Kick-off: 2U chassis for the aggregation router

Regional network operators want our routing module in a router that runs on when a mains feed, a power unit or a fan fails. We need the chassis: a 2U shell for 19 inch racks that takes the module from the front and holds its power and cooling. The module is sold apart. Plan for 3,000 chassis a year at a works cost under $450.

The module is fixed. It weighs 8 kg, draws 470 W at 12 V and slides in on side runners 2 mm thick. Two M4 captive screws, 408.5 mm apart, hold its faceplate. Its connectors meet ours 322 mm behind that faceplate, take up to 100 N to mate, and have bushes for two 5 mm pins beside them. Air crosses it from front to rear, at a cost of 60 Pa at 28 l/s.

Targets:
- EIA-310 rack with a 450 mm opening; the shell hangs from the front rails alone.
- Depth at most 550 mm over everything; mass at most 10.5 kg without the module, for one installer.
- Two mains feeds, 100 to 240 V, on C13 cords that can't fall out. Either feed alone runs everything.
- A failed power unit or fan is changed from the rear, with the router running, by one person with a screwdriver and at most 100 N of hand force. Nothing may seat upside down.
- Room air up to 40 °C. It leaves at most 25 K warmer, also with one fan stopped or one replaceable unit out.
- Air openings in the outer skin at most 6 mm wide. Emissions to CISPR 32 class A.
- Earthing by a two-hole lug, M4 screws 15.9 mm apart.

We have laser cutting, punching, folding, presses, welding, machining, painting, assembly and test in house. Moulders, die casters, extruders, platers, spring makers, board houses and the usual electronics distributors supply us.

The designer's answer:

**What one feed has to carry**

The module takes 470 W. I allow four fans of 15 W, so the load is 530 W, or 44 A at 12 V. With a feed dead, one converter carries all of it, so each must give at least 530 W. I choose 550 W units. At 100 V the mains current is (530 + 45 W of loss) / 100 = 5.8 A, which a 10 A C14 inlet takes.

The air takes 515 W from the module and the converters, and 15 W from each running fan. With one fan stopped I estimate 28 l/s. At 40 °C that carries off about 32 W per kelvin, so the air warms by 560 / 32 = 18 K. With one supply out I estimate 21 l/s, which gives 545 / 24 = 23 K.

**Where power and fans go**

The module's connectors fix a midplane about 340 mm back. Behind it I need two units that come out to the rear. Stacked, each gets half of the 85.6 mm inside, about 43 mm, which admits only 40 mm fans. Side by side, each bay is 201 mm wide and full height and takes two 60 mm fans, each with 2.25 times the area. I go side by side.

A separate fan tray would fit in the 550 mm, but it adds a third swappable case, connector and guide. At $450 I put the fans in the supplies. The price is that pulling a supply also removes half the fans and leaves a large hole at the rear, through which the other pair would draw room air instead of air from the module. So four light flaps hang behind the windows of the bulkhead. A supply's fans lift its flaps; with that supply out, the other's fans suck them shut. Two heels stop each flap at 94 degrees, just past level, so it falls shut again.

A baffle over each converter sends part of the air through its case and lets the rest pass along the supply board.

**Hanging 18 kg from two ears**

Shell and module weigh about 17.6 kg, with their centre some 213 mm behind the rails. That is 173 N x 0.213 m = 37 N·m, or 18 N·m an ear. Taken as a couple between slots 44.45 mm apart, it pulls 414 N at a slot 12 mm from the middle of the ear's side plate. Spread over half the ear's height in 3 mm steel, that bends it to 414 x 12 / 66 = 75 MPa, against a yield of 235. In 2 mm steel it would be 414 x 12.5 / 29 = 178 MPa, which leaves little for knocks. A window that lets air through the ear would leave only 12 mm of steel above and below it, and that strip would yield: 414 x 12.5 / 8 = 650 MPa in 2 mm steel, and still 414 x 12 / 18 = 276 MPa in 3 mm. So the ears have no window, and the walls have vents only in their front 22 mm. Ears folded out of the 1.2 mm walls would see over six times as much as 3 mm ones and yield. So the ears are separate 3 mm parts, symmetric top to bottom, so that one part serves both sides. Four countersunk M4 screws hold each.

Base and cover unfold to about 0.47 m², 4.4 kg in 1.2 mm steel. At 1.5 mm they gain 1.1 kg, and the mass limit leaves only 0.9. Aluminium would save mass that I don't need and costs more per shell. I take 1.2 mm galvanised steel, hem the front edges, and double the floor at the bay's mouth with a riveted sill.

**Getting the module home**

The module rides on two moulded guides, 40 N each, and from 140 mm back a groove holds its 2 mm runners down. Two tapered pins on the midplane reach 15 mm ahead of the headers and align them. The faceplate stops on two steel blocks in the upper corners, which carry the M4 threads. Ninety spring fingers on the sill bond its underside to the shell. Their tips lie behind the rolled lip and under its top, and slope at 22 degrees, so a square edge slides over them.

The module's current passes through two 30 A fuses, 19.6 A each, which are changed from the module bay.

**Swapping a supply live**

Each supply slides on the floor between a rail and the divider, with 0.8 mm at each side and 0.8 mm under the cover. Sloped noses lead it in. The guide pin enters its front wall 16.4 mm before home, and the board's edge enters its socket 8 mm before home. The enable contact is to be the shortest (the board's contacts aren't in the model yet), so the converter is off while the power contacts make or break. The fans feed from the shared rail, so they run on when their own converter is dead.

Two captive M3 screws hold the supply. They stand at different heights, 20 and 60 mm, so it can't be fastened upside down. Two bow handles pull it. Six strips of nine spring fingers close its seams; squeezed by 0.5 mm at about 0.4 N each, they press with 22 N and drag with perhaps 7 N, a small part of the 100 N.

**How it is made**

At 3,000 a year, press tools for the large parts don't pay. Base, cover, bulkhead, divider, post and supply cases are punched and folded from 1.2 mm sheet, with one bend radius but for the rolled lip; the sill is punched flat from the same sheet. Blind rivets join them, so the zinc stays whole at the seams, where paint is masked for contact. Small parts repeat enough for dies: ears, rails, busbars and finger strips. These want holes clear of bends and webs wider than the sheet. The ears' slots lie only 3 mm from the bend, so they are pierced after it. Guides, flaps and keepers are moulded in flame-retardant PC-ABS, the guides and keepers with draft. Blocks are milled from bar, pins cold-headed, handles bent from rod. Midplane and supply board are FR4.

I buy the converters, fans, fused inlets with wire cord retainers, switches, connectors, captive screws, lugs and clinch nuts. Designing our own converter would spend money and approvals on what the market sells.

**Order of assembly**

Nuts go into the base first, then sill, finger strip, blocks and guides. The bulkhead is built up with film, flaps, keepers and midplane, lowered through notches in the walls' top flanges, slid 12 mm forward and riveted. Rails, divider, post and cover follow, then the ears. Each supply is built as a loaded faceplate with its lid and a loaded tray, wired, and riveted shut from outside.

**Check against the brief**

- Rack: met. 482.6 mm over the ears, 88 mm high, 444 mm through the opening. With both earth lugs on, the shell is 449.6 mm wide, so the installer fits them once it is in the rack.
- Front rails alone: met. The pull at the lower slots bends the 3 mm ears to 414 x 12 / 66 = 75 MPa, against a yield of 235.
- Module: met for the screws, 408.5 mm apart, the runners, in 2.6 mm grooves, the 5 mm pins and the connector plane, 322 mm behind the faceplate. What the 100 N of mating does to midplane and bulkhead is still to be worked out.
- Depth: met, 497 mm over the handles and about 509 over a cord retainer swung straight back.
- Mass: about 9.6 kg as an estimate; to be weighed.
- Either feed alone: 530 W of 550 W leaves 20 W for what the contacts, fuses and midplane lose; to be summed from their resistances and measured at full load. The weak spot is heat. With one supply out in a 40 °C room, the remaining converter breathes air at about 60 °C, the very limit of its rating. To be tested first; if the air there is any hotter, I need a converter rated for it, or fans that move more.
- Cords: the wire retainers' saddles sit 40 mm from their pivots. Not shown to hold: this must be matched to the cords' plugs and pull-tested.
- Swap from the rear: met with a screwdriver, which is needed because the screws sit too near the handles for fingers. The 100 N isn't shown: the socket's force must be added to the fingers' 7 N, and the whole tested. Pulled by one handle, the short, wide case cocks; both must be used.
- Upside down: met. A supply turned over runs its top flange against the floor's rear edge, well short of home. A module turned over misses its pins, 156.5 and 56.5 mm either side of the middle.
- Rise of 25 K: 18 to 23 K estimated; the airflow must be worked out from the fans' curve, then tested with the few wall vents that the ears leave. A stopped fan has no flap of its own, so some air runs back through it.
- Openings: met, 5 mm grilles, 3.8 mm vents and two slots 3 mm wide in each supply's lid.
- Emissions: to be tested. In the middle of the sill the floor gives, and the fingers there press less than at the ends; how much less is to be calculated.
- Earth lug: met, 15.9 mm.
- Cost: not costed; suppliers' prices and our own hours must be set against the $450 before release. Bought converters, fans in the supplies, untooled large parts and symmetric small ones serve it.

design.py (build123d, millimetres) builds the pieces and their assembly, and ends with product, the parts list, where each made piece names the folder of its shop programs. Its other words: bodies: what moves as one, the first standing still; joins: how the copies of a body hold; joints: a tree, each at 0 in the pose drawn; after: joints that move first; holds_by: the pair that keeps a setting, or hand, or load; stops: copies that meet at the end of a range; cables: drawn only; order: each copy with the way it comes from, and how far; show: about six seconds of the product at work; stands: false if it is held, hung or bolted down; mounted: what a wall, door or bench holds; comes_out: pulls right out; carries: the load of its use; yearly: how many are made in a year; spec: the ratings, loads, sizes and flows of such a product; tools: tool points with their payload. Part 1 of 2:

FILE: design.py
"""2U aggregation router chassis: a riveted shell with an empty module bay, a midplane and two hot-swap supplies."""

from math import asin, atan, cos, degrees, hypot, radians, tan

from build123d import *


# Shell. Its origin is the middle of the lower front edge.
W, D, H = 438, 461, 88
T, R = 1.2, 1  # sheet, inner bend radius
BEND = T + R  # room that a bend takes
WALL = W / 2 - T  # inner face of a side wall
ROOF = H - T  # underside of the cover
FLANGE = 12
LEDGE = W / 2 - FLANGE  # inner edge of the walls' flanges
POST_Y, POST_HEM, HEM = 12, 11.8, 3  # front posts: depth and hem; the short hems
LIP_X, LIP_R, LIP_CURL, FOOT_Y, RELIEF = 214, 1.8, 230, 16, 1.5
COVER_END, COVER_HEM_X = 421, 212
NOTCH = (341, 356.5)  # the bulkhead's way in
VENT, VENT_PITCH, VENT_Y, VENT_Z = 3.8, 5.4, 9.3, 8.7
VENTS = [(VENT_Y + c * VENT_PITCH, VENT_Z + r * VENT_PITCH)
         for columns, rows in (((0, 1), range(14)), ((2,), range(1, 11))) for c in columns for r in rows]

# Fasteners
RIVET, RIVET_HOLE, RIVET_HEAD, RIVET_CONE = 2.4, 2.5, 5, 120
CLEAR, PITCH, MOUTH = {3: 3.4, 4: 4.5}, {3: 0.5, 4: 0.7}, {3: 4.4, 4: 4.6}
TAP_DEPTH, DRILL_DEPTH = 8, 10
CLINCH = {3: (4.2, 6.3, 1.5), 4: (5.4, 7.9, 2)}  # hole, body, height
SINK = {3: (4.6, 6.3), 4: (5.5, 8.4)}  # hole and full cone of a countersunk screw, DIN 965

# Rack ears: rack 19 2U (EIA-310), columns 465.1 apart
RACK_W, RACK_COLUMNS = 482.6, 465.1
EAR_T, EAR_R, EAR_Y, EAR_END = 3, 2, 19, 107
SLOT_D, SLOT_L, SLOT_Z = 7.1, 11, (-22.225, -6.35, 6.35, 22.225)
EAR_HOLE, EAR_HOLE_OUT, EAR_HOLE_Z = 4, 1, (-38.1, 38.1)
EAR_SCREWS = [(y, H / 2 + z) for y in (65, 96) for z in (-19, 19)]

# Module bay
BLOCK_Y, BLOCK_Z, BLOCK_H = 2, 74, 13.5
BLOCK_L, BLOCK_W, ARM_L, ARM_W, ARM_R = 32, 17.8, 13, 8.5, 3.5
BLOCK_SCREWS = [(y, BLOCK_Z) for y in (21.5, 30)]
BLOCK_THREADS = [(4, (ARM_W / 2 - BLOCK_W, 0, 0), (0, 1, 0))] + [(3, (0, y - BLOCK_Y, 0), (-1, 0, 0)) for y, _ in BLOCK_SCREWS]
SILL_RIVETS = [(76.2 * (i - 2.5), 32) for i in range(6)]
SILL_Y = (10.5, 42)
STRIP_T, STRIP_R = 0.1, 0.5
FINGER_PITCH, FINGER_SLOT, STRIP_HOLE, STRIP_FOOT, STRIP_Y = 4.75, 0.75, 1.5, 6, 20.5
SILL_FINGERS = dict(count=90, rise=30, ramp=10, crest=52, tip=5.5)  # the tips slope too gently to lock on the module's edge
GUIDE_Y, GUIDE_Z, GUIDE_T = (44, 315), (6, 31.5), 7.5
HORN_Z, SCOOP_Y, SCOOP_Z, STEP_Y, STEP = 28, 74, 18, 87, 0.5
GUIDE_WALL, GUIDE_CORE, GUIDE_RIB, GUIDE_BOSS, GUIDE_PILOT, DRAFT = 1.8, 5.3, 1, 6, 2.5, 1
GUIDE_RIBS, LEAD_IN, GUIDE_BLIND, FORMING_L = (120, 152, 214, 275), 2, 6.4, 7
RAMP_Z, GROOVE_Y, GROOVE_H, GROOVE_FLOOR, GROOVE_MOUTH = 25, 140, 2.6, 3, (10, 3)  # for the module's runners, 2 thick
GUIDE_SCREWS = [(52, 12), (100, 12), (185, 19), (242.5, 12), (307.5, 12)]

# Rivet rows
EDGE_X, BULK_ROW = 213, 323
EDGE_RIVETS = [(s * EDGE_X, y) for s in (-1, 1) for y in (*range(38, BULK_ROW + 1, 57), 362, 404)]
BULK_RIVETS = [(50.8 * i, BULK_ROW) for i in range(-4, 5)]
WALL_RIVETS = [(337, H / 2 + 31.5 * i) for i in (-1, 0, 1)]
DIVIDER_RIVETS, POST_RIVETS = [(0, 336), (0, 410)], [(0, 435), (0, 452)]
TAB_RIVETS = [(0.5, 28), (0.5, 52)]
FOOT_RIVETS, RAIL_RIVETS = [(0, 365), (0, 430)], (370, 440)
COVER_RIVETS = EDGE_RIVETS + BULK_RIVETS + DIVIDER_RIVETS
FLOOR_RIVETS = BULK_RIVETS[::2] + FOOT_RIVETS + POST_RIVETS[1:] + [(s * EDGE_X, y) for s in (-1, 1) for y in RAIL_RIVETS]

# Earth lugs: two M4 threads, 15.9 apart. The installer crimps a wire in, and screws them on once the shell is in the rack.
LUG_Z, LUG_T, LUG_W, LUG_BARREL, LUG_Y = 22.5, 1.6, 11, 5.8, (411, 444, 451, 473)
LUG_SCREWS = [(417.5, LUG_Z), (433.4, LUG_Z)]

# Bulkhead and midplane
BULK_Y, BULK_FLANGE = 330, 13
FLAP_X, FLAP_Z, FLAP_W, FLAP_H, FLAP_T = 111, (63.5, 82.5), 188.5, 17.5, 1
SPINDLE, SPINDLE_L, BEARING, FLAP_LAND = 2, 6, 2.3, 1.25
FLAP_PLAY, HEEL, HEEL_NOTCH = 1.5, 2, (6, 1.5)  # end play, for a flap that grows in warm air; its stops
FLAP_Y, FLAPS = BULK_Y + T + BEARING / 2, [(s * FLAP_X, z) for s in (1, -1) for z in FLAP_Z]
AIR_W, AIR_PITCH, AIR_COUNT = 28.5, 31.5, 6  # windows under each flap
KEEPER_W, KEEPER_WALL, KEEPER_BOSS, KEEPER_DRAFT, PEG_D, PEG_DROP = 8, 1.5, 7.5, 3, 2.4, 16
KEEPERS = [(s * FLAP_X + k * (FLAP_W + KEEPER_W + FLAP_PLAY) / 2, sum(FLAP_Z) / 2) for s in (1, -1) for k in (1, -1)]
BOSS_DROP = 2.5  # a keeper's boss stands below the line of the wall's upper rivet
KEEPER_SCREWS = [(x, z - BOSS_DROP) for x, z in KEEPERS]
MID_W, MID_H, MID_T, MID_Z, MID_STANDOFF = 410, 40, 2.4, 24, 8
MID_Y = BULK_Y + MID_STANDOFF
HEADER_X, HEADER_Z, HEADER, FEED = 110, 28, (30, 16, 14), (36, 16, 14)
SIGNAL_PINS, SIGNAL_PITCH, BLADE_PITCH, EARTH_LEAD = 8, 3, 7.5, 1.5
FUSE_X, FUSE_HOLDER, FUSE = 30, (16, 6.7, 7.4), (10.9, 3.8, 8.8)  # mini blade fuse, ISO 8820-3
PORTS = [(0, FEED)] + [(s * x, size) for x, size in ((HEADER_X, HEADER), (FUSE_X, FUSE_HOLDER)) for s in (-1, 1)]
SOCKET, SOCKET_DEPTH, FUNNEL, CONTACTS, CONTACT_PITCH = (46.5, 10, 11), 9.5, 1.2, 14, 2.54
FILM_T = 0.5
PIN_D, PIN_L, PIN_TIP, PIN_TAPER, PIN_AF, PIN_COLLAR, PIN_X, PIN_Z = 5, 29, 2, 5, 7, 2.5, 50, 32
PIN_SEAT, PIN_SEAT_L, PIN_THREAD = 4.2, 1.5, 8  # the seat centres it in the midplane

# Supplies. Their origin is the shell's, moved sideways to the middle of the bay.
DIVIDER_W, PLAY, BAY_PLAY = 12, 0.3, 0.8
RAIL_H, RAIL_W, RAIL_L, DIVIDER_LIP = 10, 9.5, 98, 6
BAY_X = (LEDGE + DIVIDER_W / 2) / 2
CASE_X, CASE_TOP = BAY_X - DIVIDER_W / 2 - BAY_PLAY, ROOF - BAY_PLAY
CASE_Y, FRONT_X, FRONT_TOP, SKIRT_X = 353, 94, 81, 86  # front wall; the floor's upturned rear edge
NOSE, LID_NOSE, SIDE_NOSE, LID_LIP = 30, 5, 8, 8.5  # the slopes that lead the case into its bay
NOSE_Y = CASE_Y + T + BEND + LID_NOSE * cos(radians(NOSE))
BAY_FINGERS, FINGER_FREE = dict(count=9, rise=7, ramp=5.6, crest=25, tip=2), 5  # as fitted; free they rise so much more, to 1.3
LID_STRIPS, SIDE_STRIPS = [(48 * (i - 1.5), 411) for i in range(4)], [(1, 62), (-1, 30)]
TOP_Y, TOP_NOTCH, TOP_RIVETS = 422, (15, 2.5), [(x, 453.5) for x in (-9, 0, 9)]
LID_RIVETS, NOSE_RIVETS = [(y, 79) for y in (370, 435)], [(x, 77) for x in (-70, 0, 70)]
SKIRT_RIVETS = [(50 * (i - 1.5), 9) for i in range(4)]
CHEEKS, CHEEK_H, CHEEK_RIVET = [(1, 57), (-1, 35)], 28, 455  # the faceplate's side flanges
BAFFLE_Y, BAFFLE_LEG, BAFFLE_TOP, BAFFLE_RIVETS = 391, 22, 72, [(384.5, z) for z in (46, 66)]
HANDLE_D, HANDLE_X, HANDLE_Z, HANDLE_SPAN, HANDLE_REACH, HANDLE_R = 7, 93, 45.5, 70, 31.5, 11
HANDLE_FEET = [(s * HANDLE_X, HANDLE_Z + k * HANDLE_SPAN / 2) for s in (-1, 1) for k in (-1, 1)]
CAPTIVES, TAB_X, TAB_Z, CAPTIVE_HOLE = [(105.5, 20), (-105.5, 60)], 111, (-8, 20), 5.5
FLARE, FLOAT = 0.6, 0.6  # of a captive screw's retainer
FAN, FAN_T, FAN_HOLES, FAN_X, FAN_Z = 60, 25, 50, (-6, 56), 50  # fan 60 seat
FAN_SCREWS = [(x + i * FAN_HOLES / 2, FAN_Z + k * FAN_HOLES / 2) for x in FAN_X for i in (-1, 1) for k in (-1, 1)]
MESH, MESH_PITCH = 5, 6.25
GRILLE = [(i * MESH_PITCH, k * MESH_PITCH) for i in range(-4, 5) for k in range(-4, 5) if hypot(i, k) < 4.5]
INTAKE = [(i * MESH_PITCH, 13.5 + k * MESH_PITCH) for i in range(-14, 15) for k in range(10) if i < 6 or k > 4]
INLET_AT, INLET_BODY, INLET_HOLES = (-62, 45), (27, 31, 20), 40  # IEC 60320 C14
INLET_SCREWS = [(INLET_AT[0] + s * INLET_HOLES / 2, INLET_AT[1]) for s in (-1, 1)]
BAIL_D, BAIL_X, BAIL_L, BAIL_SADDLE, BAIL_PIVOT = 1.5, 16, 40, (6, 9), (6, 6)  # round a C13 plug
SWITCH_AT, SWITCH_BODY = (-62, 72), (19, 12.7, 11)
CONVERTER, CONVERTER_AT, CONVERTER_END = (127, 76.2, 35), (-24, 394), 13  # mains at its left end, 12 V at its right
CONVERTER_HOLES = [(x, y) for x in (-57, 57) for y in (-30, 33)]
CONVERTER_SCREWS = [(CONVERTER_AT[0] + x, CONVERTER_AT[1] + y) for x, y in CONVERTER_HOLES]
TERMINAL_X, MAINS_Y, CONTROL_Y, PLUG_Z = 57.5, 20, -19, 26  # in the converter
STUD_AT = (-91, 448)
CARD_X, CARD_W, CARD_T, CARD_END, CARD_STANDOFF, TONGUE_W, WIPE = 66, 42, 1.6, 456.5, 12, 37.5, 8
CARD_Y, CARD_Z = MID_Y + MID_T + SOCKET[2] - WIPE, T + CARD_STANDOFF  # the card's tip and underside
CARD_L, TONGUE_L = CARD_END - CARD_Y, 12
CARD_HOLES = [(s * 16, y) for s in (-1, 1) for y in (45, 99)]  # ahead of them it gives 0.7 in height to its socket
CARD_POSTS = [(CARD_X + x, CARD_Y + y) for x, y in CARD_HOLES]
CARD_PADS = {"control": (17, 28), "fan 1": (10, 58), "fan 2": (10, 75)}
BAR_X, BAR_Y, BAR_W, BAR_T, CUBE = (CONVERTER_AT[0] + TERMINAL_X, 55), (403, 420), 12, 2, (10, 10, 7)  # minus, plus
BAR_Z, BAR_SCREWS = CARD_Z + CARD_T + CUBE[2], [(x, y) for x in BAR_X for y in BAR_Y]
TERMINALS = [(TERMINAL_X, y - CONVERTER_AT[1], BAR_Z - 2 * T) for y in BAR_Y]
BEVEL, BEVEL_L = 20, 1.1
LAMP_HOLE, LAMP_Z = 4, CARD_Z + CARD_T + 2
SOCKET_X, SOCKET_Z = [s * BAY_X + CARD_X for s in (1, -1)], CARD_Z + CARD_T / 2
SUPPLY_PINS = [(s * BAY_X + PIN_X, PIN_Z) for s in (1, -1)]
MODULE_PINS = [(-x, z) for x, z in SUPPLY_PINS]
MID_SCREWS = [(x + s * (SOCKET[0] / 2 + 5), 12) for x in SOCKET_X for s in (-1, 1)]  # beside each socket
MID_SCREWS += [(s * x, z) for x, z in ((HEADER_X, 12), (44, 36), (170, 36)) for s in (-1, 1)]
BAY_NUTS = [(s * BAY_X + x, z) for s in (1, -1) for x, z in CAPTIVES]  # right wall, post, post, left wall

X, Y, Z = Vector(1, 0, 0), Vector(0, 1, 0), Vector(0, 0, 1)
UP = (Align.CENTER, Align.CENTER, Align.MIN)
DOWN = (Align.CENTER, Align.CENTER, Align.MAX)


def level(z, points, way=1):
    """Places on a level face that looks up (1) or down (-1)."""
    return [Plane((x, y, z), X, Z * way).location for x, y in points]


def across(y, points, way=1):
    """Places (x, z) on a face that looks to the rear (1) or the front (-1)."""
    return [Plane((x, y, z), X * -way, Y * way).location for x, z in points]


def sides(x, points, way=1):
    """Places (y, z) on the right and then the left side, looking out (1) or in (-1)."""
    return [Plane((s * x, y, z), Y, X * s * way).location for s in (1, -1) for y, z in points]


def slab(xs, ys, zs, mode=Mode.ADD):
    """A box by its extents."""
    with Locations(tuple(sum(pair) / 2 for pair in (xs, ys, zs))):
        Box(*(abs(b - a) for a, b in (xs, ys, zs)), mode=mode)


def flange(at, way, toward, width, leg, angle=90, radius=R, t=T):
    """A bend and the flat leg behind it. at: the middle of the sheet's edge, on its inner face. Gives the same for the leg's end."""
    edge = Plane(at, x_dir=toward, z_dir=way)
    hinge = Axis(edge.origin + edge.x_dir * radius, edge.y_dir)
    with BuildPart() as bent:
        with BuildSketch(edge) as section:
            Rectangle(t, width, align=(Align.MAX, Align.CENTER))
        revolve(axis=hinge, revolution_arc=angle)
        if leg:
            extrude(section.sketch.rotate(hinge, angle), leg)
    add(bent.part)
    way, toward = way.rotate(hinge, angle), toward.rotate(hinge, angle)
    return hinge.position - toward * radius + way * leg, way, toward


def holes(places, d, depth=T):
    with Locations(*places):
        Hole(d / 2, depth)


def tapped(places, m):
    with Locations(*places):
        CounterSinkHole(m / 2, MOUTH[m] / 2, TAP_DEPTH, 90)
        Hole((m - PITCH[m]) / 2, DRILL_DEPTH)


def windows(places, w, h):
    with Locations(*places):
        Box(w, h, 2 * T, mode=Mode.SUBTRACT)


def rivet_sinks(places):
    with Locations(*places):
        CounterSinkHole(RIVET_HOLE / 2, RIVET_HEAD / 2, T, RIVET_CONE)


def screw_sinks(places, m, depth=T):
    with Locations(*places):
        CounterSinkHole(SINK[m][0] / 2, SINK[m][1] / 2, depth, 90)


def make_base():
    top, end = ROOF - BEND, D - BEND
    with BuildPart() as base:
        slab((0, WALL - R), (FOOT_Y, end), (0, T))
        slab((0, LIP_X), (LIP_R + T, FOOT_Y), (0, T))
        flange((LIP_X / 2, LIP_R + T, T), -Y, Z, LIP_X, 0, LIP_CURL, LIP_R)
        flange((WALL - R, (FOOT_Y + end) / 2, T), X, Z, end - FOOT_Y, top - BEND)
        # Front post, hemmed at its front and top
        slab((WALL, W / 2), (BEND, FOOT_Y), (BEND, top))
        slab((WALL, W / 2), (BEND, FOOT_Y - RELIEF), (0, BEND))
        post = top - HEM - PLAY
        flange((WALL, BEND, post / 2), -Y, -X, post, POST_HEM, 180)
        flange((WALL, (BEND + POST_Y) / 2, top), Z, -X, POST_Y - BEND, HEM, 180)
        for y0, y1 in ((FOOT_Y - RELIEF, NOTCH[0]), (NOTCH[1], end)):
            flange((WALL, (y0 + y1) / 2, top), Z, -X, y1 - y0, FLANGE - BEND)
        flange((WALL, end, (BEND + top) / 2), Y, -X, top - BEND - 2 * RELIEF, FLANGE - BEND)
        mirror(about=Plane.YZ)
        windows(sides(W / 2, VENTS), VENT, VENT)
        holes(sides(W / 2, EAR_SCREWS + LUG_SCREWS), CLINCH[4][0])
        holes(across(D, BAY_NUTS[::3]), CLINCH[3][0])
        holes(level(ROOF, EDGE_RIVETS), RIVET_HOLE)
        screw_sinks(sides(W / 2, GUIDE_SCREWS + BLOCK_SCREWS), 3)
        rivet_sinks(sides(W / 2, WALL_RIVETS) + level(0, SILL_RIVETS + FLOOR_RIVETS, -1))
    return base.part


def make_cover():
    with BuildPart() as cover:
        slab((-W / 2, W / 2), (POST_Y + BEND, COVER_END), (ROOF, H))
        flange((0, POST_Y + BEND, ROOF), -Y, -Z, 2 * COVER_HEM_X, HEM, 180)  # hooks under the walls' flanges
        rivet_sinks(level(H, COVER_RIVETS))
    return cover.part


def make_ear():
    """Its origin lies on the wall, at half height: turned over, it fits the other side."""
    reach, column, start = (RACK_W - W) / 2, (RACK_COLUMNS - W) / 2, EAR_Y + EAR_T + EAR_R
    with BuildPart() as ear:
        slab((0, EAR_T), (start, EAR_END), (-H / 2, H / 2))
        flange((EAR_T, start, 0), -Y, X, H, reach - EAR_T - EAR_R, radius=EAR_R, t=EAR_T)
        fillet(ear.edges().filter_by(Axis.X).group_by(Axis.Y)[-1] + ear.edges().filter_by(Axis.Y).group_by(Axis.X)[-1], EAR_T / 2)
        with BuildSketch(Plane.XZ):
            with Locations(*[(column, z) for z in SLOT_Z]):
                SlotOverall(SLOT_L, SLOT_D)
            with Locations(*[(column + EAR_HOLE_OUT, z) for z in EAR_HOLE_Z]):
                Circle(EAR_HOLE / 2)
        extrude(amount=-start, mode=Mode.SUBTRACT)
        screw_sinks([Pos(EAR_T, y, z - H / 2) * Rot(Y=90) for y, z in EAR_SCREWS], 4, EAR_T)
    return ear.part


def make_block():
    """Stop and thread for the module's faceplate. Its origin lies on the wall, in the plane of its front face."""
    with BuildPart() as block:
        with BuildSketch():
            Polygon((-BLOCK_W, 0), (ARM_W - BLOCK_W, 0), (ARM_W - BLOCK_W, ARM_L), (0, ARM_L), (0, BLOCK_L), (-BLOCK_W, BLOCK_L), align=None)
            fillet(vertices().sort_by_distance((ARM_W - BLOCK_W, ARM_L))[0], ARM_R)
        extrude(amount=BLOCK_H / 2, both=True)
        for m, mouth, along in BLOCK_THREADS:
            tapped([Plane(mouth, z_dir=-Vector(along)).location], m)
    return block.part


def make_sill():
    """Doubles the floor at the bay's mouth."""
    with BuildPart() as sill:
        slab((-LIP_X, LIP_X), SILL_Y, (0, T))
        holes(level(T, SILL_RIVETS), RIVET_HOLE)
    return sill.part


def finger_strip(count, rise, ramp, crest, tip):
    """A foot, and toward -y a row of ramps, whose tips dip so that nothing can catch them."""
    length, width = count * FINGER_PITCH - FINGER_SLOT, FINGER_PITCH - FINGER_SLOT
    with BuildPart() as finger:
        end, way, up = flange((0, 0, STRIP_T), -Y, Z, width, ramp, rise, STRIP_R, STRIP_T)
        flange(end - up * STRIP_T, way, -up, width, tip, crest, STRIP_R, STRIP_T)
    with BuildPart() as strip:
        slab((-length / 2, length / 2), (0, STRIP_FOOT), (0, STRIP_T))
        with GridLocations(FINGER_PITCH, 0, count, 1):
            add(finger.part)
        with Locations((0, STRIP_HOLE)), GridLocations(2 * FINGER_PITCH, 0, count // 2, 1):
            Hole(STRIP_HOLE / 2, STRIP_T)
    return strip.part


def make_finger_strip():
    return finger_strip(**SILL_FINGERS)


def make_bay_fingers():
    """On a supply's lid they meet the cover; on its sides, where it has no tab, the edges of the bay's mouth."""
    return finger_strip(**BAY_FINGERS)

def make_right_guide():
    """A rail on the wall (x = 0), cored from that side. The scoop behind its horn clears the ear's nut."""
    def along_pull(face):
        return abs(face.normal_at().X) < 0.001

    (front, rear), (low, high) = GUIDE_Y, GUIDE_Z
    with BuildPart() as guide:
        with BuildSketch(Plane.YZ) as outline:
            with BuildLine():
                ramp = (STEP_Y + high - RAMP_Z, high), (STEP_Y, RAMP_Z)  # starts under the horn's level and lifts the module
                Polyline((front, HORN_Z), (front, low), (rear, low), (rear, high), *ramp, (STEP_Y, SCOOP_Z), (SCOOP_Y, SCOOP_Z))
                TangentArc((SCOOP_Y, SCOOP_Z), (front, HORN_Z), tangent=(-1, 0))
            make_face()
        extrude(amount=GUIDE_T, dir=-X)
        slab((-GUIDE_T, STEP - GUIDE_T), (STEP_Y, rear), (SCOOP_Z, high), Mode.SUBTRACT)
        chamfer(guide.edges().filter_by(Axis.Z).group_by(Axis.Y)[0].sort_by(Axis.X)[0], LEAD_IN)
        # A groove holds the module's runner down and sideways
        (run, flare), roof = GROOVE_MOUTH, high + GROOVE_H
        with BuildSketch(Plane.XY.offset(high)):
            Polygon((0, GROOVE_Y), (0, rear), (-GROOVE_FLOOR, rear), (-GROOVE_FLOOR, GROOVE_Y + run), (-GUIDE_RIB, GROOVE_Y), align=None)
        extrude(amount=GROOVE_H)
        with BuildSketch(Plane.YZ):
            under = [(GROOVE_Y - run - LEAD_IN, roof + flare), (GROOVE_Y - LEAD_IN, roof), (rear, roof)]
            Polygon(*under, *[(y, z + GUIDE_WALL) for y, z in under[::-1]], align=None)
        extrude(amount=GUIDE_T - STEP, dir=-X)
        draft(guide.faces().filter_by(along_pull), Plane.YZ, -DRAFT)
        with BuildSketch(Plane.YZ):
            add(outline.sketch_local)
            offset(amount=-GUIDE_WALL, kind=Kind.INTERSECTION)
            with Locations(*[(y, SCOOP_Z) for y in GUIDE_RIBS]):
                Rectangle(GUIDE_RIB, high, mode=Mode.SUBTRACT)
            fillet(vertices().filter_by(lambda corner: corner.X > GUIDE_RIBS[0] - GUIDE_RIB), GUIDE_RIB)
            with Locations(*GUIDE_SCREWS):
                Circle(GUIDE_BOSS / 2, mode=Mode.SUBTRACT)
        extrude(amount=GUIDE_CORE, dir=-X, mode=Mode.SUBTRACT)
        draft(guide.faces().filter_by(along_pull), Plane.YZ, DRAFT)
        for y, z in GUIDE_SCREWS:  # blind at the bay's mouth
            with Locations(Pos(0, y, z) * Rot(Y=90)):
                CounterSinkHole(GUIDE_PILOT / 2, SINK[3][1] / 2 - T, GUIDE_T if y > GROOVE_Y else GUIDE_BLIND, 90)
    return guide.part


def make_left_guide():
    return mirror(make_right_guide(), Plane.YZ)


def make_bulkhead():
    """Its top and bottom flanges point to the front, its side flanges to the rear."""
    leg = BULK_FLANGE - BEND
    with BuildPart() as bulkhead:
        slab((BEND - WALL, WALL - BEND), (BULK_Y, BULK_Y + T), (T + BEND, ROOF - BEND))
        for z, way in ((T + BEND, -Z), (ROOF - BEND, Z)):
            flange((0, BULK_Y, z), way, -Y, 2 * (LEDGE - PLAY), leg)
        for s in (-1, 1):
            flange((s * (WALL - BEND), BULK_Y + T, H / 2), X * s, Y, ROOF - T - 2 * BEND - 2 * RELIEF, leg)
        with Locations(*across(BULK_Y, [(x, z - FLAP_H / 2) for x, z in FLAPS])), GridLocations(AIR_PITCH, 0, AIR_COUNT, 1):
            Box(AIR_W, FLAP_H - 2 * FLAP_LAND, 2 * T, mode=Mode.SUBTRACT)
        for x, (w, h, _) in PORTS:
            windows(across(BULK_Y, [(x, HEADER_Z)]), w + 2, h + 2)
        holes(across(BULK_Y, MID_SCREWS), CLINCH[3][0])
        holes(across(BULK_Y, MODULE_PINS), PIN_D + 1)
        screw_sinks(across(BULK_Y, KEEPER_SCREWS, -1), 3)
        holes(across(BULK_Y, [(x, z - PEG_DROP) for x, z in KEEPERS]), RIVET_HOLE)
        holes(level(ROOF, BULK_RIVETS) + level(T, BULK_RIVETS[::2]) + sides(WALL, WALL_RIVETS), RIVET_HOLE)
    return bulkhead.part


def make_flap():
    """Hangs behind the bulkhead's windows. Its supply's fans lift it; with that supply out, the other's suck it shut."""
    with BuildPart() as flap:
        Box(FLAP_W, FLAP_H, FLAP_T, align=(Align.CENTER, Align.MAX, Align.CENTER))
        Cylinder(SPINDLE / 2, FLAP_W + 2 * SPINDLE_L, rotation=(0, 90, 0))
        # Two heels meet the bulkhead just past level, so that it always falls shut; the notches pass those of the flap below
        with GridLocations(4 * AIR_PITCH, 0, 2, 1):
            Box(HEEL, SPINDLE, HEEL, align=UP)
            with Locations((0, -FLAP_H)):
                Box(*HEEL_NOTCH, FLAP_T, align=(Align.CENTER, Align.MIN, Align.CENTER), mode=Mode.SUBTRACT)
    return flap.part


def make_keeper():
    """Holds the ends of two flaps' spindles against the bulkhead (z = 0). A peg keeps it from turning on its screw."""
    half = (FLAP_Z[1] - FLAP_Z[0]) / 2
    with BuildPart() as keeper:
        with BuildSketch(), Locations((0, half)):
            Rectangle(KEEPER_W, half + PEG_DROP + PEG_D, align=(Align.CENTER, Align.MAX))
        extrude(amount=KEEPER_WALL, taper=KEEPER_DRAFT)
        with BuildSketch(), GridLocations(0, 2 * half, 1, 2):
            Rectangle(KEEPER_W, BEARING + 2 * KEEPER_WALL)
        extrude(amount=BEARING + KEEPER_WALL, taper=KEEPER_DRAFT)
        with BuildSketch(), Locations((0, -BOSS_DROP)):
            Circle(GUIDE_BOSS / 2 + PLAY)
        extrude(amount=KEEPER_BOSS, taper=DRAFT)
        with BuildSketch(Plane.YZ), GridLocations(2 * half, 0, 2, 1):
            SlotOverall(2 * BEARING, BEARING, rotation=90)
        extrude(amount=KEEPER_W, both=True, mode=Mode.SUBTRACT)
        with Locations((0, -PEG_DROP)):
            Cylinder(PEG_D / 2, T, align=DOWN)
        with Locations(Pos(Y=-BOSS_DROP) * Rot(Y=180)):
            CounterSinkHole(GUIDE_PILOT / 2, SINK[3][1] / 2 - T, KEEPER_BOSS, 90)
    return keeper.part


def make_divider():
    """A channel that parts the supply bays and their air, up to the midplane and over it to the bulkhead."""
    web, nose, end = T - DIVIDER_W / 2, BULK_Y + T + PLAY, D - T - BEND
    toe, heel = MID_Y + MID_T + 2, POST_RIVETS[1][1] - 8
    with BuildPart() as divider:
        slab((web - T, web), (toe, end), (T + BEND, ROOF - BEND))
        slab((web - T, web), (nose, toe), (MID_Z + MID_H / 2 + RELIEF, ROOF - BEND))
        flange((web, (nose + end) / 2, ROOF - BEND), Z, X, end - nose, DIVIDER_W - BEND)
        foot = flange((web, (toe + heel) / 2, T + BEND), -Z, X, heel - toe, DIVIDER_W - 2 * BEND)
        flange(*foot, heel - toe, DIVIDER_LIP - BEND)  # guides the right supply
        (_, low), (_, high) = TAB_RIVETS
        flange((web, end, (low + high) / 2), Y, X, high - low + 8, DIVIDER_W - BEND)  # backs the post between its nuts
        holes(level(ROOF, DIVIDER_RIVETS + POST_RIVETS) + level(T, FOOT_RIVETS) + across(D - T, TAB_RIVETS), RIVET_HOLE)
    return divider.part


def make_post():
    """Caps the divider and carries a thread for each supply."""
    with BuildPart() as post:
        slab((-DIVIDER_W / 2, DIVIDER_W / 2), (D - T, D), (T + BEND, H - BEND))
        flange((0, D - T, H - BEND), Z, -Y, DIVIDER_W, D - BEND - TOP_Y)
        flange((0, D - T, T + BEND), -Z, -Y, DIVIDER_W, FLANGE)
        holes(across(D, BAY_NUTS[1:3]), CLINCH[3][0])
        holes(level(T, POST_RIVETS[1:]), RIVET_HOLE)
        rivet_sinks(level(H, POST_RIVETS) + across(D, TAB_RIVETS))
    return post.part


def make_rail():
    """Guides a supply along the wall."""
    span = RAIL_RIVETS[1] - RAIL_RIVETS[0]
    with BuildPart() as rail:
        slab((BEND, RAIL_W), (-RAIL_L / 2, RAIL_L / 2), (0, T))
        flange((BEND, 0, T), -X, Z, RAIL_L, RAIL_H - BEND)
        fillet(rail.edges().filter_by(Axis.Z).group_by(Axis.X)[-1] + rail.edges().filter_by(Axis.X).group_by(Axis.Z)[-1], R)
        holes(level(T, [(EDGE_X - LEDGE, s * span / 2) for s in (-1, 1)]), RIVET_HOLE)
    return rail.part


def on_midplane(points):
    """From the shell's (x, z) to the midplane's own (x, y), as seen from the front."""
    return [(x, z - MID_Z) for x, z in points]


def make_midplane():
    with BuildPart() as board:
        with BuildSketch():
            RectangleRounded(MID_W, MID_H, 2)
        extrude(amount=MID_T)
        holes(level(MID_T, on_midplane(MID_SCREWS)), 3.2, MID_T)
        holes(level(MID_T, on_midplane(SUPPLY_PINS + MODULE_PINS)), PIN_SEAT + 0.1, MID_T)
    return board.part


def make_insulator():
    with BuildPart() as film:
        with BuildSketch():
            RectangleRounded(MID_W, MID_H, 2)
            with Locations(*on_midplane(MID_SCREWS)):
                Circle(2.5, mode=Mode.SUBTRACT)
            with Locations(*on_midplane(MODULE_PINS)):
                Circle(PIN_D / 2 + 1, mode=Mode.SUBTRACT)
            for x, (w, h, _) in PORTS:
                with Locations(*on_midplane([(x, HEADER_Z)])):
                    RectangleRounded(w + 2, h + 2, 1, mode=Mode.SUBTRACT)
        extrude(amount=FILM_T)
    return film.part


def make_guide_pin():
    with BuildPart() as pin:
        with BuildSketch(Plane.XZ):
            Polygon((0, -PIN_THREAD), (2, -PIN_THREAD), (2, -PIN_SEAT_L), (PIN_SEAT / 2, -PIN_SEAT_L), (PIN_SEAT / 2, 0), (PIN_D / 2, 0),
                    (PIN_D / 2, PIN_L - PIN_TAPER), (PIN_TIP / 2, PIN_L), (0, PIN_L), align=None)
        revolve(axis=Axis.Z)
        with BuildSketch():
            RegularPolygon(PIN_AF / 2, 6, major_radius=False)
        extrude(amount=PIN_COLLAR)
    return pin.part


def cheek_rivets(x):
    return [Plane((s * x, CHEEK_RIVET, z), Y, X * s).location for s, z in CHEEKS]


def make_tray():
    """Floor, sides and pierced front wall of a supply. The sides turn in to meet that wall, and lead the case into its bay."""
    edge, front, end, floor = CASE_X - BEND, CASE_Y + BEND, D - BEND, 2 * T
    low = floor + R + RELIEF
    with BuildPart() as tray:
        slab((-edge, edge), (NOSE_Y, D), (T, floor))
        slab((-SKIRT_X - RELIEF, SKIRT_X + RELIEF), (end - R, D), (T, floor), Mode.SUBTRACT)
        slab((-SKIRT_X, SKIRT_X), (NOSE_Y, end), (T, floor))
        slab((-FRONT_X, FRONT_X), (front, NOSE_Y), (T, floor))
        flange((0, front, floor), -Y, Z, 2 * FRONT_X, FRONT_TOP - floor - R)
        flange((0, end, floor), Y, Z, 2 * SKIRT_X, FLANGE - BEND)
        for s in (-1, 1):
            flange((s * edge, (NOSE_Y + D) / 2, floor), X * s, Z, D - NOSE_Y, CASE_TOP - PLAY - floor - R)
            flange((s * (CASE_X - T), NOSE_Y, (low + FRONT_TOP) / 2), -Y, X * -s, FRONT_TOP - low, SIDE_NOSE, NOSE)
        windows(across(CASE_Y, INTAKE), MESH, MESH)
        windows(across(CASE_Y, [(CARD_X, SOCKET_Z)]), TONGUE_W + 2, CARD_T + 3.4)
        windows(across(CASE_Y, [(PIN_X, PIN_Z)]), PIN_D + 0.6, PIN_D + 1.5)  # the pin sets it sideways, the floor in height
        holes(across(D, SKIRT_RIVETS), RIVET_HOLE)
        holes(level(T, CARD_POSTS), CLINCH[3][0])
        holes(level(T, [STUD_AT]), 3)
        screw_sinks(level(T, CONVERTER_SCREWS, -1), 3)
        rivet_sinks(sides(CASE_X, LID_RIVETS + BAFFLE_RIVETS) + cheek_rivets(CASE_X) + across(CASE_Y, NOSE_RIVETS, -1))
    return tray.part


def make_lid():
    """Its nose slopes down, to pass under the cover, and backs the tray's front wall."""
    edge, start, end, under = CASE_X - T - BEND, NOSE_Y + RELIEF, D - BEND - PLAY, CASE_TOP - T
    with BuildPart() as lid:
        slab((-edge, edge), (start, end), (under, CASE_TOP))
        slab((-FRONT_X, FRONT_X), (NOSE_Y, start), (under, CASE_TOP))
        nose = flange((0, NOSE_Y, under), -Y, -Z, 2 * FRONT_X, LID_NOSE, NOSE)
        flange(*nose, 2 * FRONT_X, LID_LIP, 90 - NOSE)
        for s in (-1, 1):
            flange((s * edge, (start + end) / 2, under), X * s, -Z, end - start, FLANGE - BEND)
        windows(level(CASE_TOP, [(s * (CASE_X - 10), TOP_Y + 1) for s in (-1, 1)]), 7, 3)
        holes(level(CASE_TOP, TOP_RIVETS) + sides(CASE_X - T, LID_RIVETS) + across(CASE_Y + T, NOSE_RIVETS, -1), RIVET_HOLE)
    return lid.part


def make_baffle():
    """Shuts the room over the converter, so that over half of the air goes through it; the rest passes along the card."""
    edge, low = CASE_X - T - BEND, 2 * T + CONVERTER[2] + 2 * PLAY
    with BuildPart() as baffle:
        slab((-edge, edge), (BAFFLE_Y, BAFFLE_Y + T), (low, CASE_TOP - T - PLAY))
        slab((CONVERTER_AT[0] + CONVERTER[0] / 2 + 1, edge), (BAFFLE_Y, BAFFLE_Y + T), (BAFFLE_LEG, low))
        for s in (-1, 1):
            flange((s * edge, BAFFLE_Y, (low + BAFFLE_TOP) / 2), X * s, -Y, BAFFLE_TOP - low, FLANGE - BEND)
        holes(sides(CASE_X - T, BAFFLE_RIVETS), RIVET_HOLE)
    return baffle.part


def make_busbar():
    """From a terminal of the converter to one of the card."""
    span = BAR_X[1] - BAR_X[0]
    with BuildPart() as bar:
        with BuildSketch():
            RectangleRounded(span + BAR_W, BAR_W, BAR_T)
            with GridLocations(span, 0, 2, 1):
                Circle(CLEAR[4] / 2, mode=Mode.SUBTRACT)
        extrude(amount=BAR_T)
    return bar.part


def make_faceplate():
    """Its top flange lies on the lid, behind the cover. The tabs stand at two heights, so that it fits one way up."""
    edge = CASE_X - T - BEND
    with BuildPart() as face:
        slab((-CASE_X, CASE_X), (D, D + T), (T, CASE_TOP - R))
        for x, z in CAPTIVES:
            slab((0, TAB_X * x / abs(x)), (D, D + T), (z + TAB_Z[0], z + TAB_Z[1]))
        for s, z in CHEEKS:
            slab((s * (edge - R), s * CASE_X), (D, D + T), (z - CHEEK_H / 2 - RELIEF, z + CHEEK_H / 2 + RELIEF), Mode.SUBTRACT)
            slab((0, s * edge), (D, D + T), (z - CHEEK_H / 2, z + CHEEK_H / 2))
            flange((s * edge, D, z), X * s, -Y, CHEEK_H, FLANGE - BEND)
        flange((0, D, CASE_TOP - R), Z, -Y, 2 * CASE_X, D - R - TOP_Y - TOP_NOTCH[1])
        slab((TOP_NOTCH[0] - CASE_X, CASE_X - TOP_NOTCH[0]), (TOP_Y, TOP_Y + TOP_NOTCH[1]), (CASE_TOP, CASE_TOP + T))
        rivet_sinks(level(CASE_TOP + T, TOP_RIVETS) + across(D + T, SKIRT_RIVETS))
        holes(cheek_rivets(CASE_X - T), RIVET_HOLE)
        holes(across(D, HANDLE_FEET), CLEAR[3])
        with Locations(*across(D, CAPTIVES, -1)):
            CounterSinkHole(CAPTIVE_HOLE / 2, CAPTIVE_HOLE / 2 + FLARE, T, 90)
        # Fan seats, inlet, switch and lamp
        windows(across(D, [(x + u, FAN_Z + v) for x in FAN_X for u, v in GRILLE]), MESH, MESH)
        holes(across(D, FAN_SCREWS), CLEAR[4])
        windows(across(D, [INLET_AT]), INLET_BODY[0] + 0.4, INLET_BODY[1] + 0.4)
        holes(across(D, INLET_SCREWS), CLINCH[3][0])
        windows(across(D, [SWITCH_AT]), SWITCH_BODY[0] + 0.2, SWITCH_BODY[1] + 0.2)
        holes(across(D, [(CARD_X, LAMP_Z)]), LAMP_HOLE)
    return face.part


def make_handle():
    """Its feet stand on z = 0, along y."""
    half = HANDLE_SPAN / 2
    with BuildPart() as handle:
        with BuildLine(Plane.YZ):
            FilletPolyline((-half, 0), (-half, HANDLE_REACH), (half, HANDLE_REACH), (half, 0), radius=HANDLE_R)
        with BuildSketch(), Locations((0, -half)):
            Circle(HANDLE_D / 2)
        sweep()
        tapped(level(0, [(0, -half), (0, half)], -1), 3)
    return handle.part


def make_supply_board():
    """Its origin is the middle of the tip of its edge fingers."""
    with BuildPart() as board:
        slab((-TONGUE_W / 2, TONGUE_W / 2), (0, TONGUE_L), (0, CARD_T))
        slab((-CARD_W / 2, CARD_W / 2), (TONGUE_L, CARD_L), (0, CARD_T))
        fillet(board.edges().filter_by(Axis.Z), 1)
        with BuildSketch(Plane.YZ):
            rise = BEVEL_L * tan(radians(BEVEL))
            Polygon((0, 0), (BEVEL_L, 0), (0, rise), align=None)
            Polygon((0, CARD_T), (0, CARD_T - rise), (BEVEL_L, CARD_T), align=None)
        extrude(amount=CARD_W / 2, both=True, mode=Mode.SUBTRACT)
        holes(level(CARD_T, CARD_HOLES), 3.2, CARD_T)
    return board.part


# Bought parts

def recess(top, size, depth):
    """A cross recess."""
    with Locations((0, 0, top)):
        for turn in (0, 90):
            Box(size, size / 5, depth, rotation=(0, 0, turn), align=DOWN, mode=Mode.SUBTRACT)


def make_flat_screw(m, length):
    head = SINK[m][1]
    with BuildPart() as screw:
        Cylinder(m / 2, length, align=DOWN)
        Cone(m / 2, head / 2, (head - m) / 2, align=DOWN)
        recess(0, m, m / 4)
    return screw.part


def make_pan_screw(m, length, head, height):
    with BuildPart() as screw:
        Cylinder(head / 2, height, align=UP)
        fillet(screw.edges().sort_by(Axis.Z)[-1], height * 0.6)
        Cylinder(m / 2, length, align=DOWN)
        recess(height, m, height / 2)
    return screw.part


def make_rivet():
    """A countersunk blind rivet, as set in two sheets."""
    sink = (RIVET_HEAD - RIVET) / 2 / tan(radians(RIVET_CONE / 2))
    with BuildPart() as rivet:
        with BuildSketch(Plane.XZ):
            Polygon((0.7, 0), (0.7, -2), (0, -2), (0, -2 * T - 1.8), (1.4, -2 * T - 1.8), (1.9, -2 * T - 0.9), (1.9, -2 * T),
                    (RIVET / 2, -2 * T), (RIVET / 2, -sink), (RIVET_HEAD / 2, 0), align=None)
        revolve(axis=Axis.Z)
    return rivet.part


def make_ring(outer, bore, height):
    with BuildPart() as ring:
        Cylinder(outer / 2, height, align=UP)
        Hole(bore / 2)
    return ring.part


def make_clinch_nut(m):
    hole, body, height = CLINCH[m]
    with BuildPart() as nut:
        Cylinder(body / 2, height, align=UP)
        Cylinder(hole / 2, 0.9, align=DOWN)
        Hole(m / 2)
    return nut.part

def make_nut(m, flats, height):
    with BuildPart() as nut:
        with BuildSketch():
            RegularPolygon(flats / 2, 6, major_radius=False)
            Circle(m / 2, mode=Mode.SUBTRACT)
        extrude(amount=height)
    return nut.part


def make_stud():
    with BuildPart() as stud:
        Cylinder(1.5, 10, align=UP)
    return stud.part


def make_ring_terminal():
    with BuildPart() as terminal:
        Cylinder(3.2, 0.8, align=UP)
        slab((-1.6, 1.6), (-7, 0), (0, 0.8))
        slab((-1.6, 1.6), (-12, -6), (0, 3.2))
        Hole(1.6)
    return terminal.part


def make_lug():
    """Its tongue lies on x = 0."""
    start, neck, barrel, end = LUG_Y
    axis = Plane.XZ.offset(-barrel).shift_origin((LUG_BARREL / 2, barrel, 0))
    with BuildPart() as lug:
        with BuildSketch(Plane.XZ.offset(-neck)):
            Rectangle(LUG_T, LUG_W, align=(Align.MIN, Align.CENTER))
        with BuildSketch(axis):
            Circle(LUG_BARREL / 2)
        loft()
        slab((0, LUG_T), (start, neck), (-LUG_W / 2, LUG_W / 2))
        with BuildSketch(axis):
            Circle(LUG_BARREL / 2)
            Circle(LUG_BARREL / 2 - 0.8, mode=Mode.SUBTRACT)
        extrude(amount=barrel - end)
        holes([Pos(0, y, 0) * Rot(Y=90) for y, _ in LUG_SCREWS], CLEAR[4], LUG_T)
    return lug.part


def make_retainer():
    with BuildPart() as retainer:
        Cylinder(4.75, 3, align=UP)
        Cylinder(CAPTIVE_HOLE / 2, T, align=DOWN)
        with Locations((0, 0, -T)):
            Cone(CAPTIVE_HOLE / 2 + FLARE, CAPTIVE_HOLE / 2, FLARE, align=UP)
        Hole(1.7)  # its spring and the room in which the screw floats are left out
    return retainer.part


def make_captive_screw():
    with BuildPart() as screw:
        with BuildSketch(Plane.XY.offset(3)):
            Circle(4)
            with PolarLocations(4.2, 12):
                Circle(0.6, mode=Mode.SUBTRACT)
        extrude(amount=8)
        with Locations((0, 0, 3)):
            Cylinder(1.5, 8, align=DOWN)
        recess(11, 4, 1.5)
    return screw.part


def make_fan_frame():
    """It blows out through its face on z = 0, where four struts carry the motor."""
    with BuildPart() as frame:
        with BuildSketch():
            RectangleRounded(FAN, FAN, 4)
            Circle(FAN / 2 - 1.2, mode=Mode.SUBTRACT)
            with GridLocations(FAN_HOLES, FAN_HOLES, 2, 2):
                Circle(1.8, mode=Mode.SUBTRACT)
        extrude(amount=FAN_T)
        Cylinder(12.5, 3, align=UP)
        for turn in (45, -45):
            Box(FAN, 2, 3, rotation=(0, 0, turn), align=UP)
        Cylinder(4, 18, align=UP)
    return frame.part


def make_fan_rotor():
    with BuildPart() as rotor:
        with Locations((0, 0, 4)):
            Cylinder(12.5, 19, align=UP)
        with Locations((0, 0, 13.5)), PolarLocations(19.2, 7):
            Box(15.6, 1, 19, rotation=(40, 0, 0))
        Cylinder(4.05, 18.05, align=UP, mode=Mode.SUBTRACT)
    return rotor.part


def make_inlet():
    """C14: recess 24.25 x 16.3, pins 2 x 4 and 14 apart, earth 4 off and 3 longer; the fuse drawer lies below it."""
    w, h, deep = INLET_BODY
    with BuildPart() as inlet:
        with BuildSketch():
            RectangleRounded(INLET_HOLES, h + 3, 2)
            SlotOverall(INLET_HOLES + 8, 10)
            with GridLocations(INLET_HOLES, 0, 2, 1):
                Circle(CLEAR[3] / 2, mode=Mode.SUBTRACT)
        extrude(amount=3)
        Box(w, h, deep, align=DOWN)
        with BuildSketch(Plane.XY.offset(3)), Locations((0, 5)):
            Rectangle(24.25, 16.3)
            chamfer(vertices().group_by(Axis.Y)[-1], 4.5)
        extrude(amount=-18, mode=Mode.SUBTRACT)
        for x, y, length in ((-7, 3, 12), (7, 3, 12), (0, 7, 15)):
            slab((x - 1, x + 1), (y - 2, y + 2), (-15, length - 15))
            slab((x - 0.4, x + 0.4), (y - 2.4, y + 2.4), (-deep - 7, -deep))
        slab((-11, 11), (-14, -6), (3, 3.6))
        with Locations((0, *BAIL_PIVOT)):
            with GridLocations(2 * BAIL_X + 5.5, 0, 2, 1):
                Box(2.5, 5, 7)
            Cylinder(BAIL_D / 2 + 0.1, INLET_HOLES, rotation=(0, 90, 0), mode=Mode.SUBTRACT)
    return inlet.part


def make_bail():
    """The inlet's cord retainer, hanging. It is lifted for the plug, and its saddle drops over the cord behind the plug's body."""
    (y, z), (neck, hump) = BAIL_PIVOT, BAIL_SADDLE
    half = [(INLET_HOLES / 2, y, z), (BAIL_X, y, z), (BAIL_X, y - BAIL_L, z), (neck, y - BAIL_L, z), (neck, y - BAIL_L, z + hump)]
    with BuildPart() as bail:
        with BuildLine():
            FilletPolyline(*half, *[(-u, v, w) for u, v, w in half[::-1]], radius=BAIL_D)
        with BuildSketch(Plane(half[0], z_dir=X)):
            Circle(BAIL_D / 2)
        sweep()
    return bail.part


def make_switch():
    w, h, deep = SWITCH_BODY
    with BuildPart() as switch:
        Box(w, h, deep, align=DOWN)
        Box(w + 2, h + 2.3, 2, align=UP)
        slab((-8.6, 8.6), (-5.1, 5.1), (-5, 2), Mode.SUBTRACT)
        for s in (-1, 1):
            slab((s * 3.1, s * 3.9), (-2.4, 2.4), (-deep - 6, -deep))
            slab((s * w / 2, s * (w / 2 + 0.5)), (-3, 3), (-T - 2, -T))  # barbs
    return switch.part


def make_rocker():
    with BuildPart() as rocker:
        with BuildSketch(Plane.XZ):
            Polygon((-8, -2), (8, -2), (7, 5), (0, 3), (-8, 2.4), align=None)
        extrude(amount=5, both=True)
    return rocker.part


def make_converter():
    """A slotted case. Three recesses at its ends hold the shrouded mains plug, the control plug and the 12 V terminals."""
    length, width, height = CONVERTER
    inner, step = length / 2 - CONVERTER_END, TERMINALS[0][2] - 3
    with BuildPart() as converter:
        Box(length, width, height, align=UP)
        slab((1 - inner, inner - 1), (1 - width / 2, width / 2 - 1), (8, height - 1), Mode.SUBTRACT)
        with Locations((0, 0, 10)), GridLocations(6, width / 2 + 6, 16, 2):
            Box(4.5, width / 2, height, align=UP, mode=Mode.SUBTRACT)
        with Locations((0, 0, 8)), GridLocations(inner, 0, 2, 1):
            Cylinder(8, 22, align=UP)  # its transformer and capacitors
        for s, ys in (-1, (1, width / 2)), (1, (1, width / 2)), (1, (CONTROL_Y - 9, CONTROL_Y + 9)):
            slab((s * inner, s * length / 2), ys, (step, height), Mode.SUBTRACT)
        with Locations((-TERMINAL_X, MAINS_Y, PLUG_Z), (TERMINAL_X, CONTROL_Y, PLUG_Z)):
            Box(7, 12, PLUG_Z - step, align=DOWN)
        with Locations(*TERMINALS):
            Cylinder(4.5, 3, align=DOWN)
        tapped([Pos(place) for place in TERMINALS], 4)
        tapped(level(0, CONVERTER_HOLES, -1), 3)
    return converter.part


def make_terminal():
    with BuildPart() as terminal:
        Box(*CUBE, align=UP)
        Hole(2)
    return terminal.part


def make_fuse():
    """In its holder. It reaches through the bulkhead, and is changed from the module bay."""
    with BuildPart() as fuse:
        Box(*FUSE_HOLDER, align=UP)
        with Locations((0, 0, FUSE_HOLDER[2])):
            Box(*FUSE, align=UP)
    return fuse.part


def make_socket():
    """Takes a supply's edge fingers through a funnel, between two rows of contacts."""
    w, h, deep = SOCKET
    with BuildPart() as socket:
        Box(w, h, deep, align=UP)
        with Locations((0, 0, deep)):
            Box(TONGUE_W + 0.6, CARD_T + 0.2, SOCKET_DEPTH, align=DOWN, mode=Mode.SUBTRACT)
        chamfer(socket.faces().sort_by(Axis.Z)[-1].inner_wires()[0].edges(), FUNNEL)
        with Locations((0, 0, deep - 2.5)), GridLocations(CONTACT_PITCH, CARD_T + 3, CONTACTS, 2):
            Cylinder(1.5, 1.6, rotation=(0, 90, 0))
    return socket.part


def make_header(size, blade, live, earth):
    """A shroud with a funnel, round a field of blades. The earth blades make first."""
    w, h, deep = size
    with BuildPart() as header:
        Box(w, h, deep, align=UP)
        with Locations((0, 0, deep)):
            Box(w - 4, h - 4, deep - 4, align=DOWN, mode=Mode.SUBTRACT)
        chamfer(header.faces().sort_by(Axis.Z)[-1].inner_wires()[0].edges(), FUNNEL)
        for places, lead in (live, 0), (earth, EARTH_LEAD):
            with Locations(*places):
                Box(*blade, deep - 4 + lead, align=UP)
    return header.part


def make_signal_header():
    rows = [[((i - (SIGNAL_PINS - 1) / 2) * SIGNAL_PITCH, k * SIGNAL_PITCH) for i in range(SIGNAL_PINS)] for k in (0, -1, 1)]
    return make_header(HEADER, (0.6, 0.6), rows[0], rows[1] + rows[2])


def make_power_header():
    return make_header(FEED, (0.8, 9), *([(s * k * BLADE_PITCH, 0) for s in (-1, 1)] for k in (1.5, 0.5)))


BAYS = [Pos(X=BAY_X), Pos(X=-BAY_X)]
FACE, FLOOR = D + T, 2 * T  # outside of a faceplate, top of a tray's floor


def in_bays(places, piece):
    return [bay * place * piece for bay in BAYS for place in places]


def at(places, piece):
    return [place * piece for place in places]


if __name__ == "__main__":
    rivet, clinch3, clinch4 = make_rivet(), make_clinch_nut(3), make_clinch_nut(4)
    flat3, pan3, long_pan3 = make_flat_screw(3, 6), make_pan_screw(3, 6, 5.6, 2.4), make_pan_screw(3, 8, 5.6, 2.4)
    here, over, fans = [Location()], Rot(Y=180), across(D, [(x, FAN_Z) for x in FAN_X], -1)
    forming, pan4, mid_rear = make_flat_screw(3, FORMING_L), make_pan_screw(4, 8, 8, 3.1), MID_Y + MID_T
    strips = [place * Rot(Z=180) for place in level(CASE_TOP, LID_STRIPS)]
    strips += [Plane((s * CASE_X, D - T / 2 - BAY_FINGERS["ramp"], z), Z * s, X * s).location for s, z in SIDE_STRIPS]
    assembly = Compound(children=[
        Location() * make_base(),  # Base-1
        Location() * make_cover(),  # Cover-1
        *at([Pos(W / 2, 0, H / 2), Pos(-W / 2, 0, H / 2) * over], make_ear()),  # Ear
        *at([Pos(WALL, BLOCK_Y, BLOCK_Z), Pos(-WALL, BLOCK_Y, BLOCK_Z) * over], make_block()),  # Retaining block
        Pos(Z=T) * make_sill(),  # Sill-1
        Pos(0, STRIP_Y, 2 * T) * make_finger_strip(),  # Finger strip-1
        Pos(X=WALL) * make_right_guide(),  # Right guide-1
        Pos(X=-WALL) * make_left_guide(),  # Left guide-1
        Location() * make_bulkhead(),  # Bulkhead-1
        *at(across(FLAP_Y, FLAPS), make_flap()),  # Flap
        *at(across(BULK_Y + T, KEEPERS), make_keeper()),  # Flap keeper
        *at(across(BULK_Y, KEEPER_SCREWS, -1), forming),  # Keeper screw
        Location() * make_divider(),  # Divider-1
        Location() * make_post(),  # Rear post-1
        *at([Pos(s * LEDGE, sum(RAIL_RIVETS) / 2, T) * Rot(Z=90 - 90 * s) for s in (1, -1)], make_rail()),  # Supply rail
        *at(across(mid_rear, [(0, MID_Z)], -1), make_midplane()),  # Midplane
        *at(across(BULK_Y + T + FILM_T, [(0, MID_Z)], -1), make_insulator()),  # Insulator
        *at(across(mid_rear, SUPPLY_PINS) + across(MID_Y, MODULE_PINS, -1), make_guide_pin()),  # Guide pin
        *at(across(MID_Y, SUPPLY_PINS, -1) + across(mid_rear, MODULE_PINS), make_nut(4, 7, 5)),  # Pin nut
        *at(across(mid_rear, [(x, SOCKET_Z) for x in SOCKET_X]), make_socket()),  # Supply socket
        *at(across(MID_Y, [(s * HEADER_X, HEADER_Z) for s in (-1, 1)], -1), make_signal_header()),  # Signal header
        *at(across(MID_Y, [(0, HEADER_Z)], -1), make_power_header()),  # Power header
        *at(across(MID_Y, [(s * FUSE_X, HEADER_Z) for s in (-1, 1)], -1), make_fuse()),  # Feed fuse
        *at(across(BULK_Y, MID_SCREWS), make_ring(CLINCH[3][0], 3, MID_STANDOFF)),  # Midplane standoff
        *at(across(mid_rear, MID_SCREWS), long_pan3),  # Midplane screw
        *at(level(0, SILL_RIVETS + FLOOR_RIVETS, -1), rivet),  # Floor rivet
        *at(sides(W / 2, WALL_RIVETS) + across(D, TAB_RIVETS), rivet),  # Wall rivet
        *at(level(H, COVER_RIVETS + POST_RIVETS), rivet),  # Top rivet
        *at(sides(WALL, EAR_SCREWS + LUG_SCREWS, -1), clinch4),  # Wall nut
        *at(across(D - T, BAY_NUTS, -1), clinch3),  # Bay nut
        *at(sides(W / 2 + EAR_T, EAR_SCREWS), make_flat_screw(4, 8)),  # Ear screw
        *at(sides(W / 2, BLOCK_SCREWS), flat3),  # Block screw
        *at(sides(W / 2, GUIDE_SCREWS), forming),  # Guide screw
        *at([Pos(W / 2, 0, LUG_Z), Pos(-W / 2, 0, LUG_Z) * over], make_lug()),  # Earth lug
        *at(sides(W / 2 + LUG_T, LUG_SCREWS), make_ring(8, 4.3, 0.5)),  # Lug washer
        *at(sides(W / 2 + LUG_T + 0.5, LUG_SCREWS), pan4),  # Lug screw
        *in_bays(here, make_tray()),  # Supply tray
        *in_bays(here, make_lid()),  # Supply lid
        *in_bays(here, make_faceplate()),  # Faceplate
        *in_bays(across(FACE, [(s * HANDLE_X, HANDLE_Z) for s in (-1, 1)]), make_handle()),  # Handle
        *in_bays(across(D, HANDLE_FEET, -1), long_pan3),  # Handle screw
        *in_bays(level(CASE_TOP + T, TOP_RIVETS) + sides(CASE_X, LID_RIVETS) + across(CASE_Y, NOSE_RIVETS, -1), rivet),  # Lid rivet
        *in_bays(cheek_rivets(CASE_X) + across(FACE, SKIRT_RIVETS), rivet),  # Face rivet
        *in_bays(here, make_baffle()),  # Baffle
        *in_bays(sides(CASE_X, BAFFLE_RIVETS), rivet),  # Baffle rivet
        *in_bays(strips, make_bay_fingers()),  # Bay finger strip
        *in_bays(across(FACE, CAPTIVES), make_retainer()),  # Screw retainer
        *in_bays(across(FACE, CAPTIVES), make_captive_screw()),  # Captive screw
        *in_bays(fans, make_fan_frame()),  # Fan frame
        *in_bays(fans, make_fan_rotor()),  # Fan rotor
        *in_bays(across(FACE, FAN_SCREWS), make_pan_screw(4.2, 9.5, 8, 3.5)),  # Fan screw
        *in_bays(across(FACE, [INLET_AT]), make_inlet()),  # Mains inlet
        *in_bays(across(FACE, [INLET_AT]), make_bail()),  # Cord retainer
        *in_bays(across(D, INLET_SCREWS, -1), clinch3),  # Inlet nut
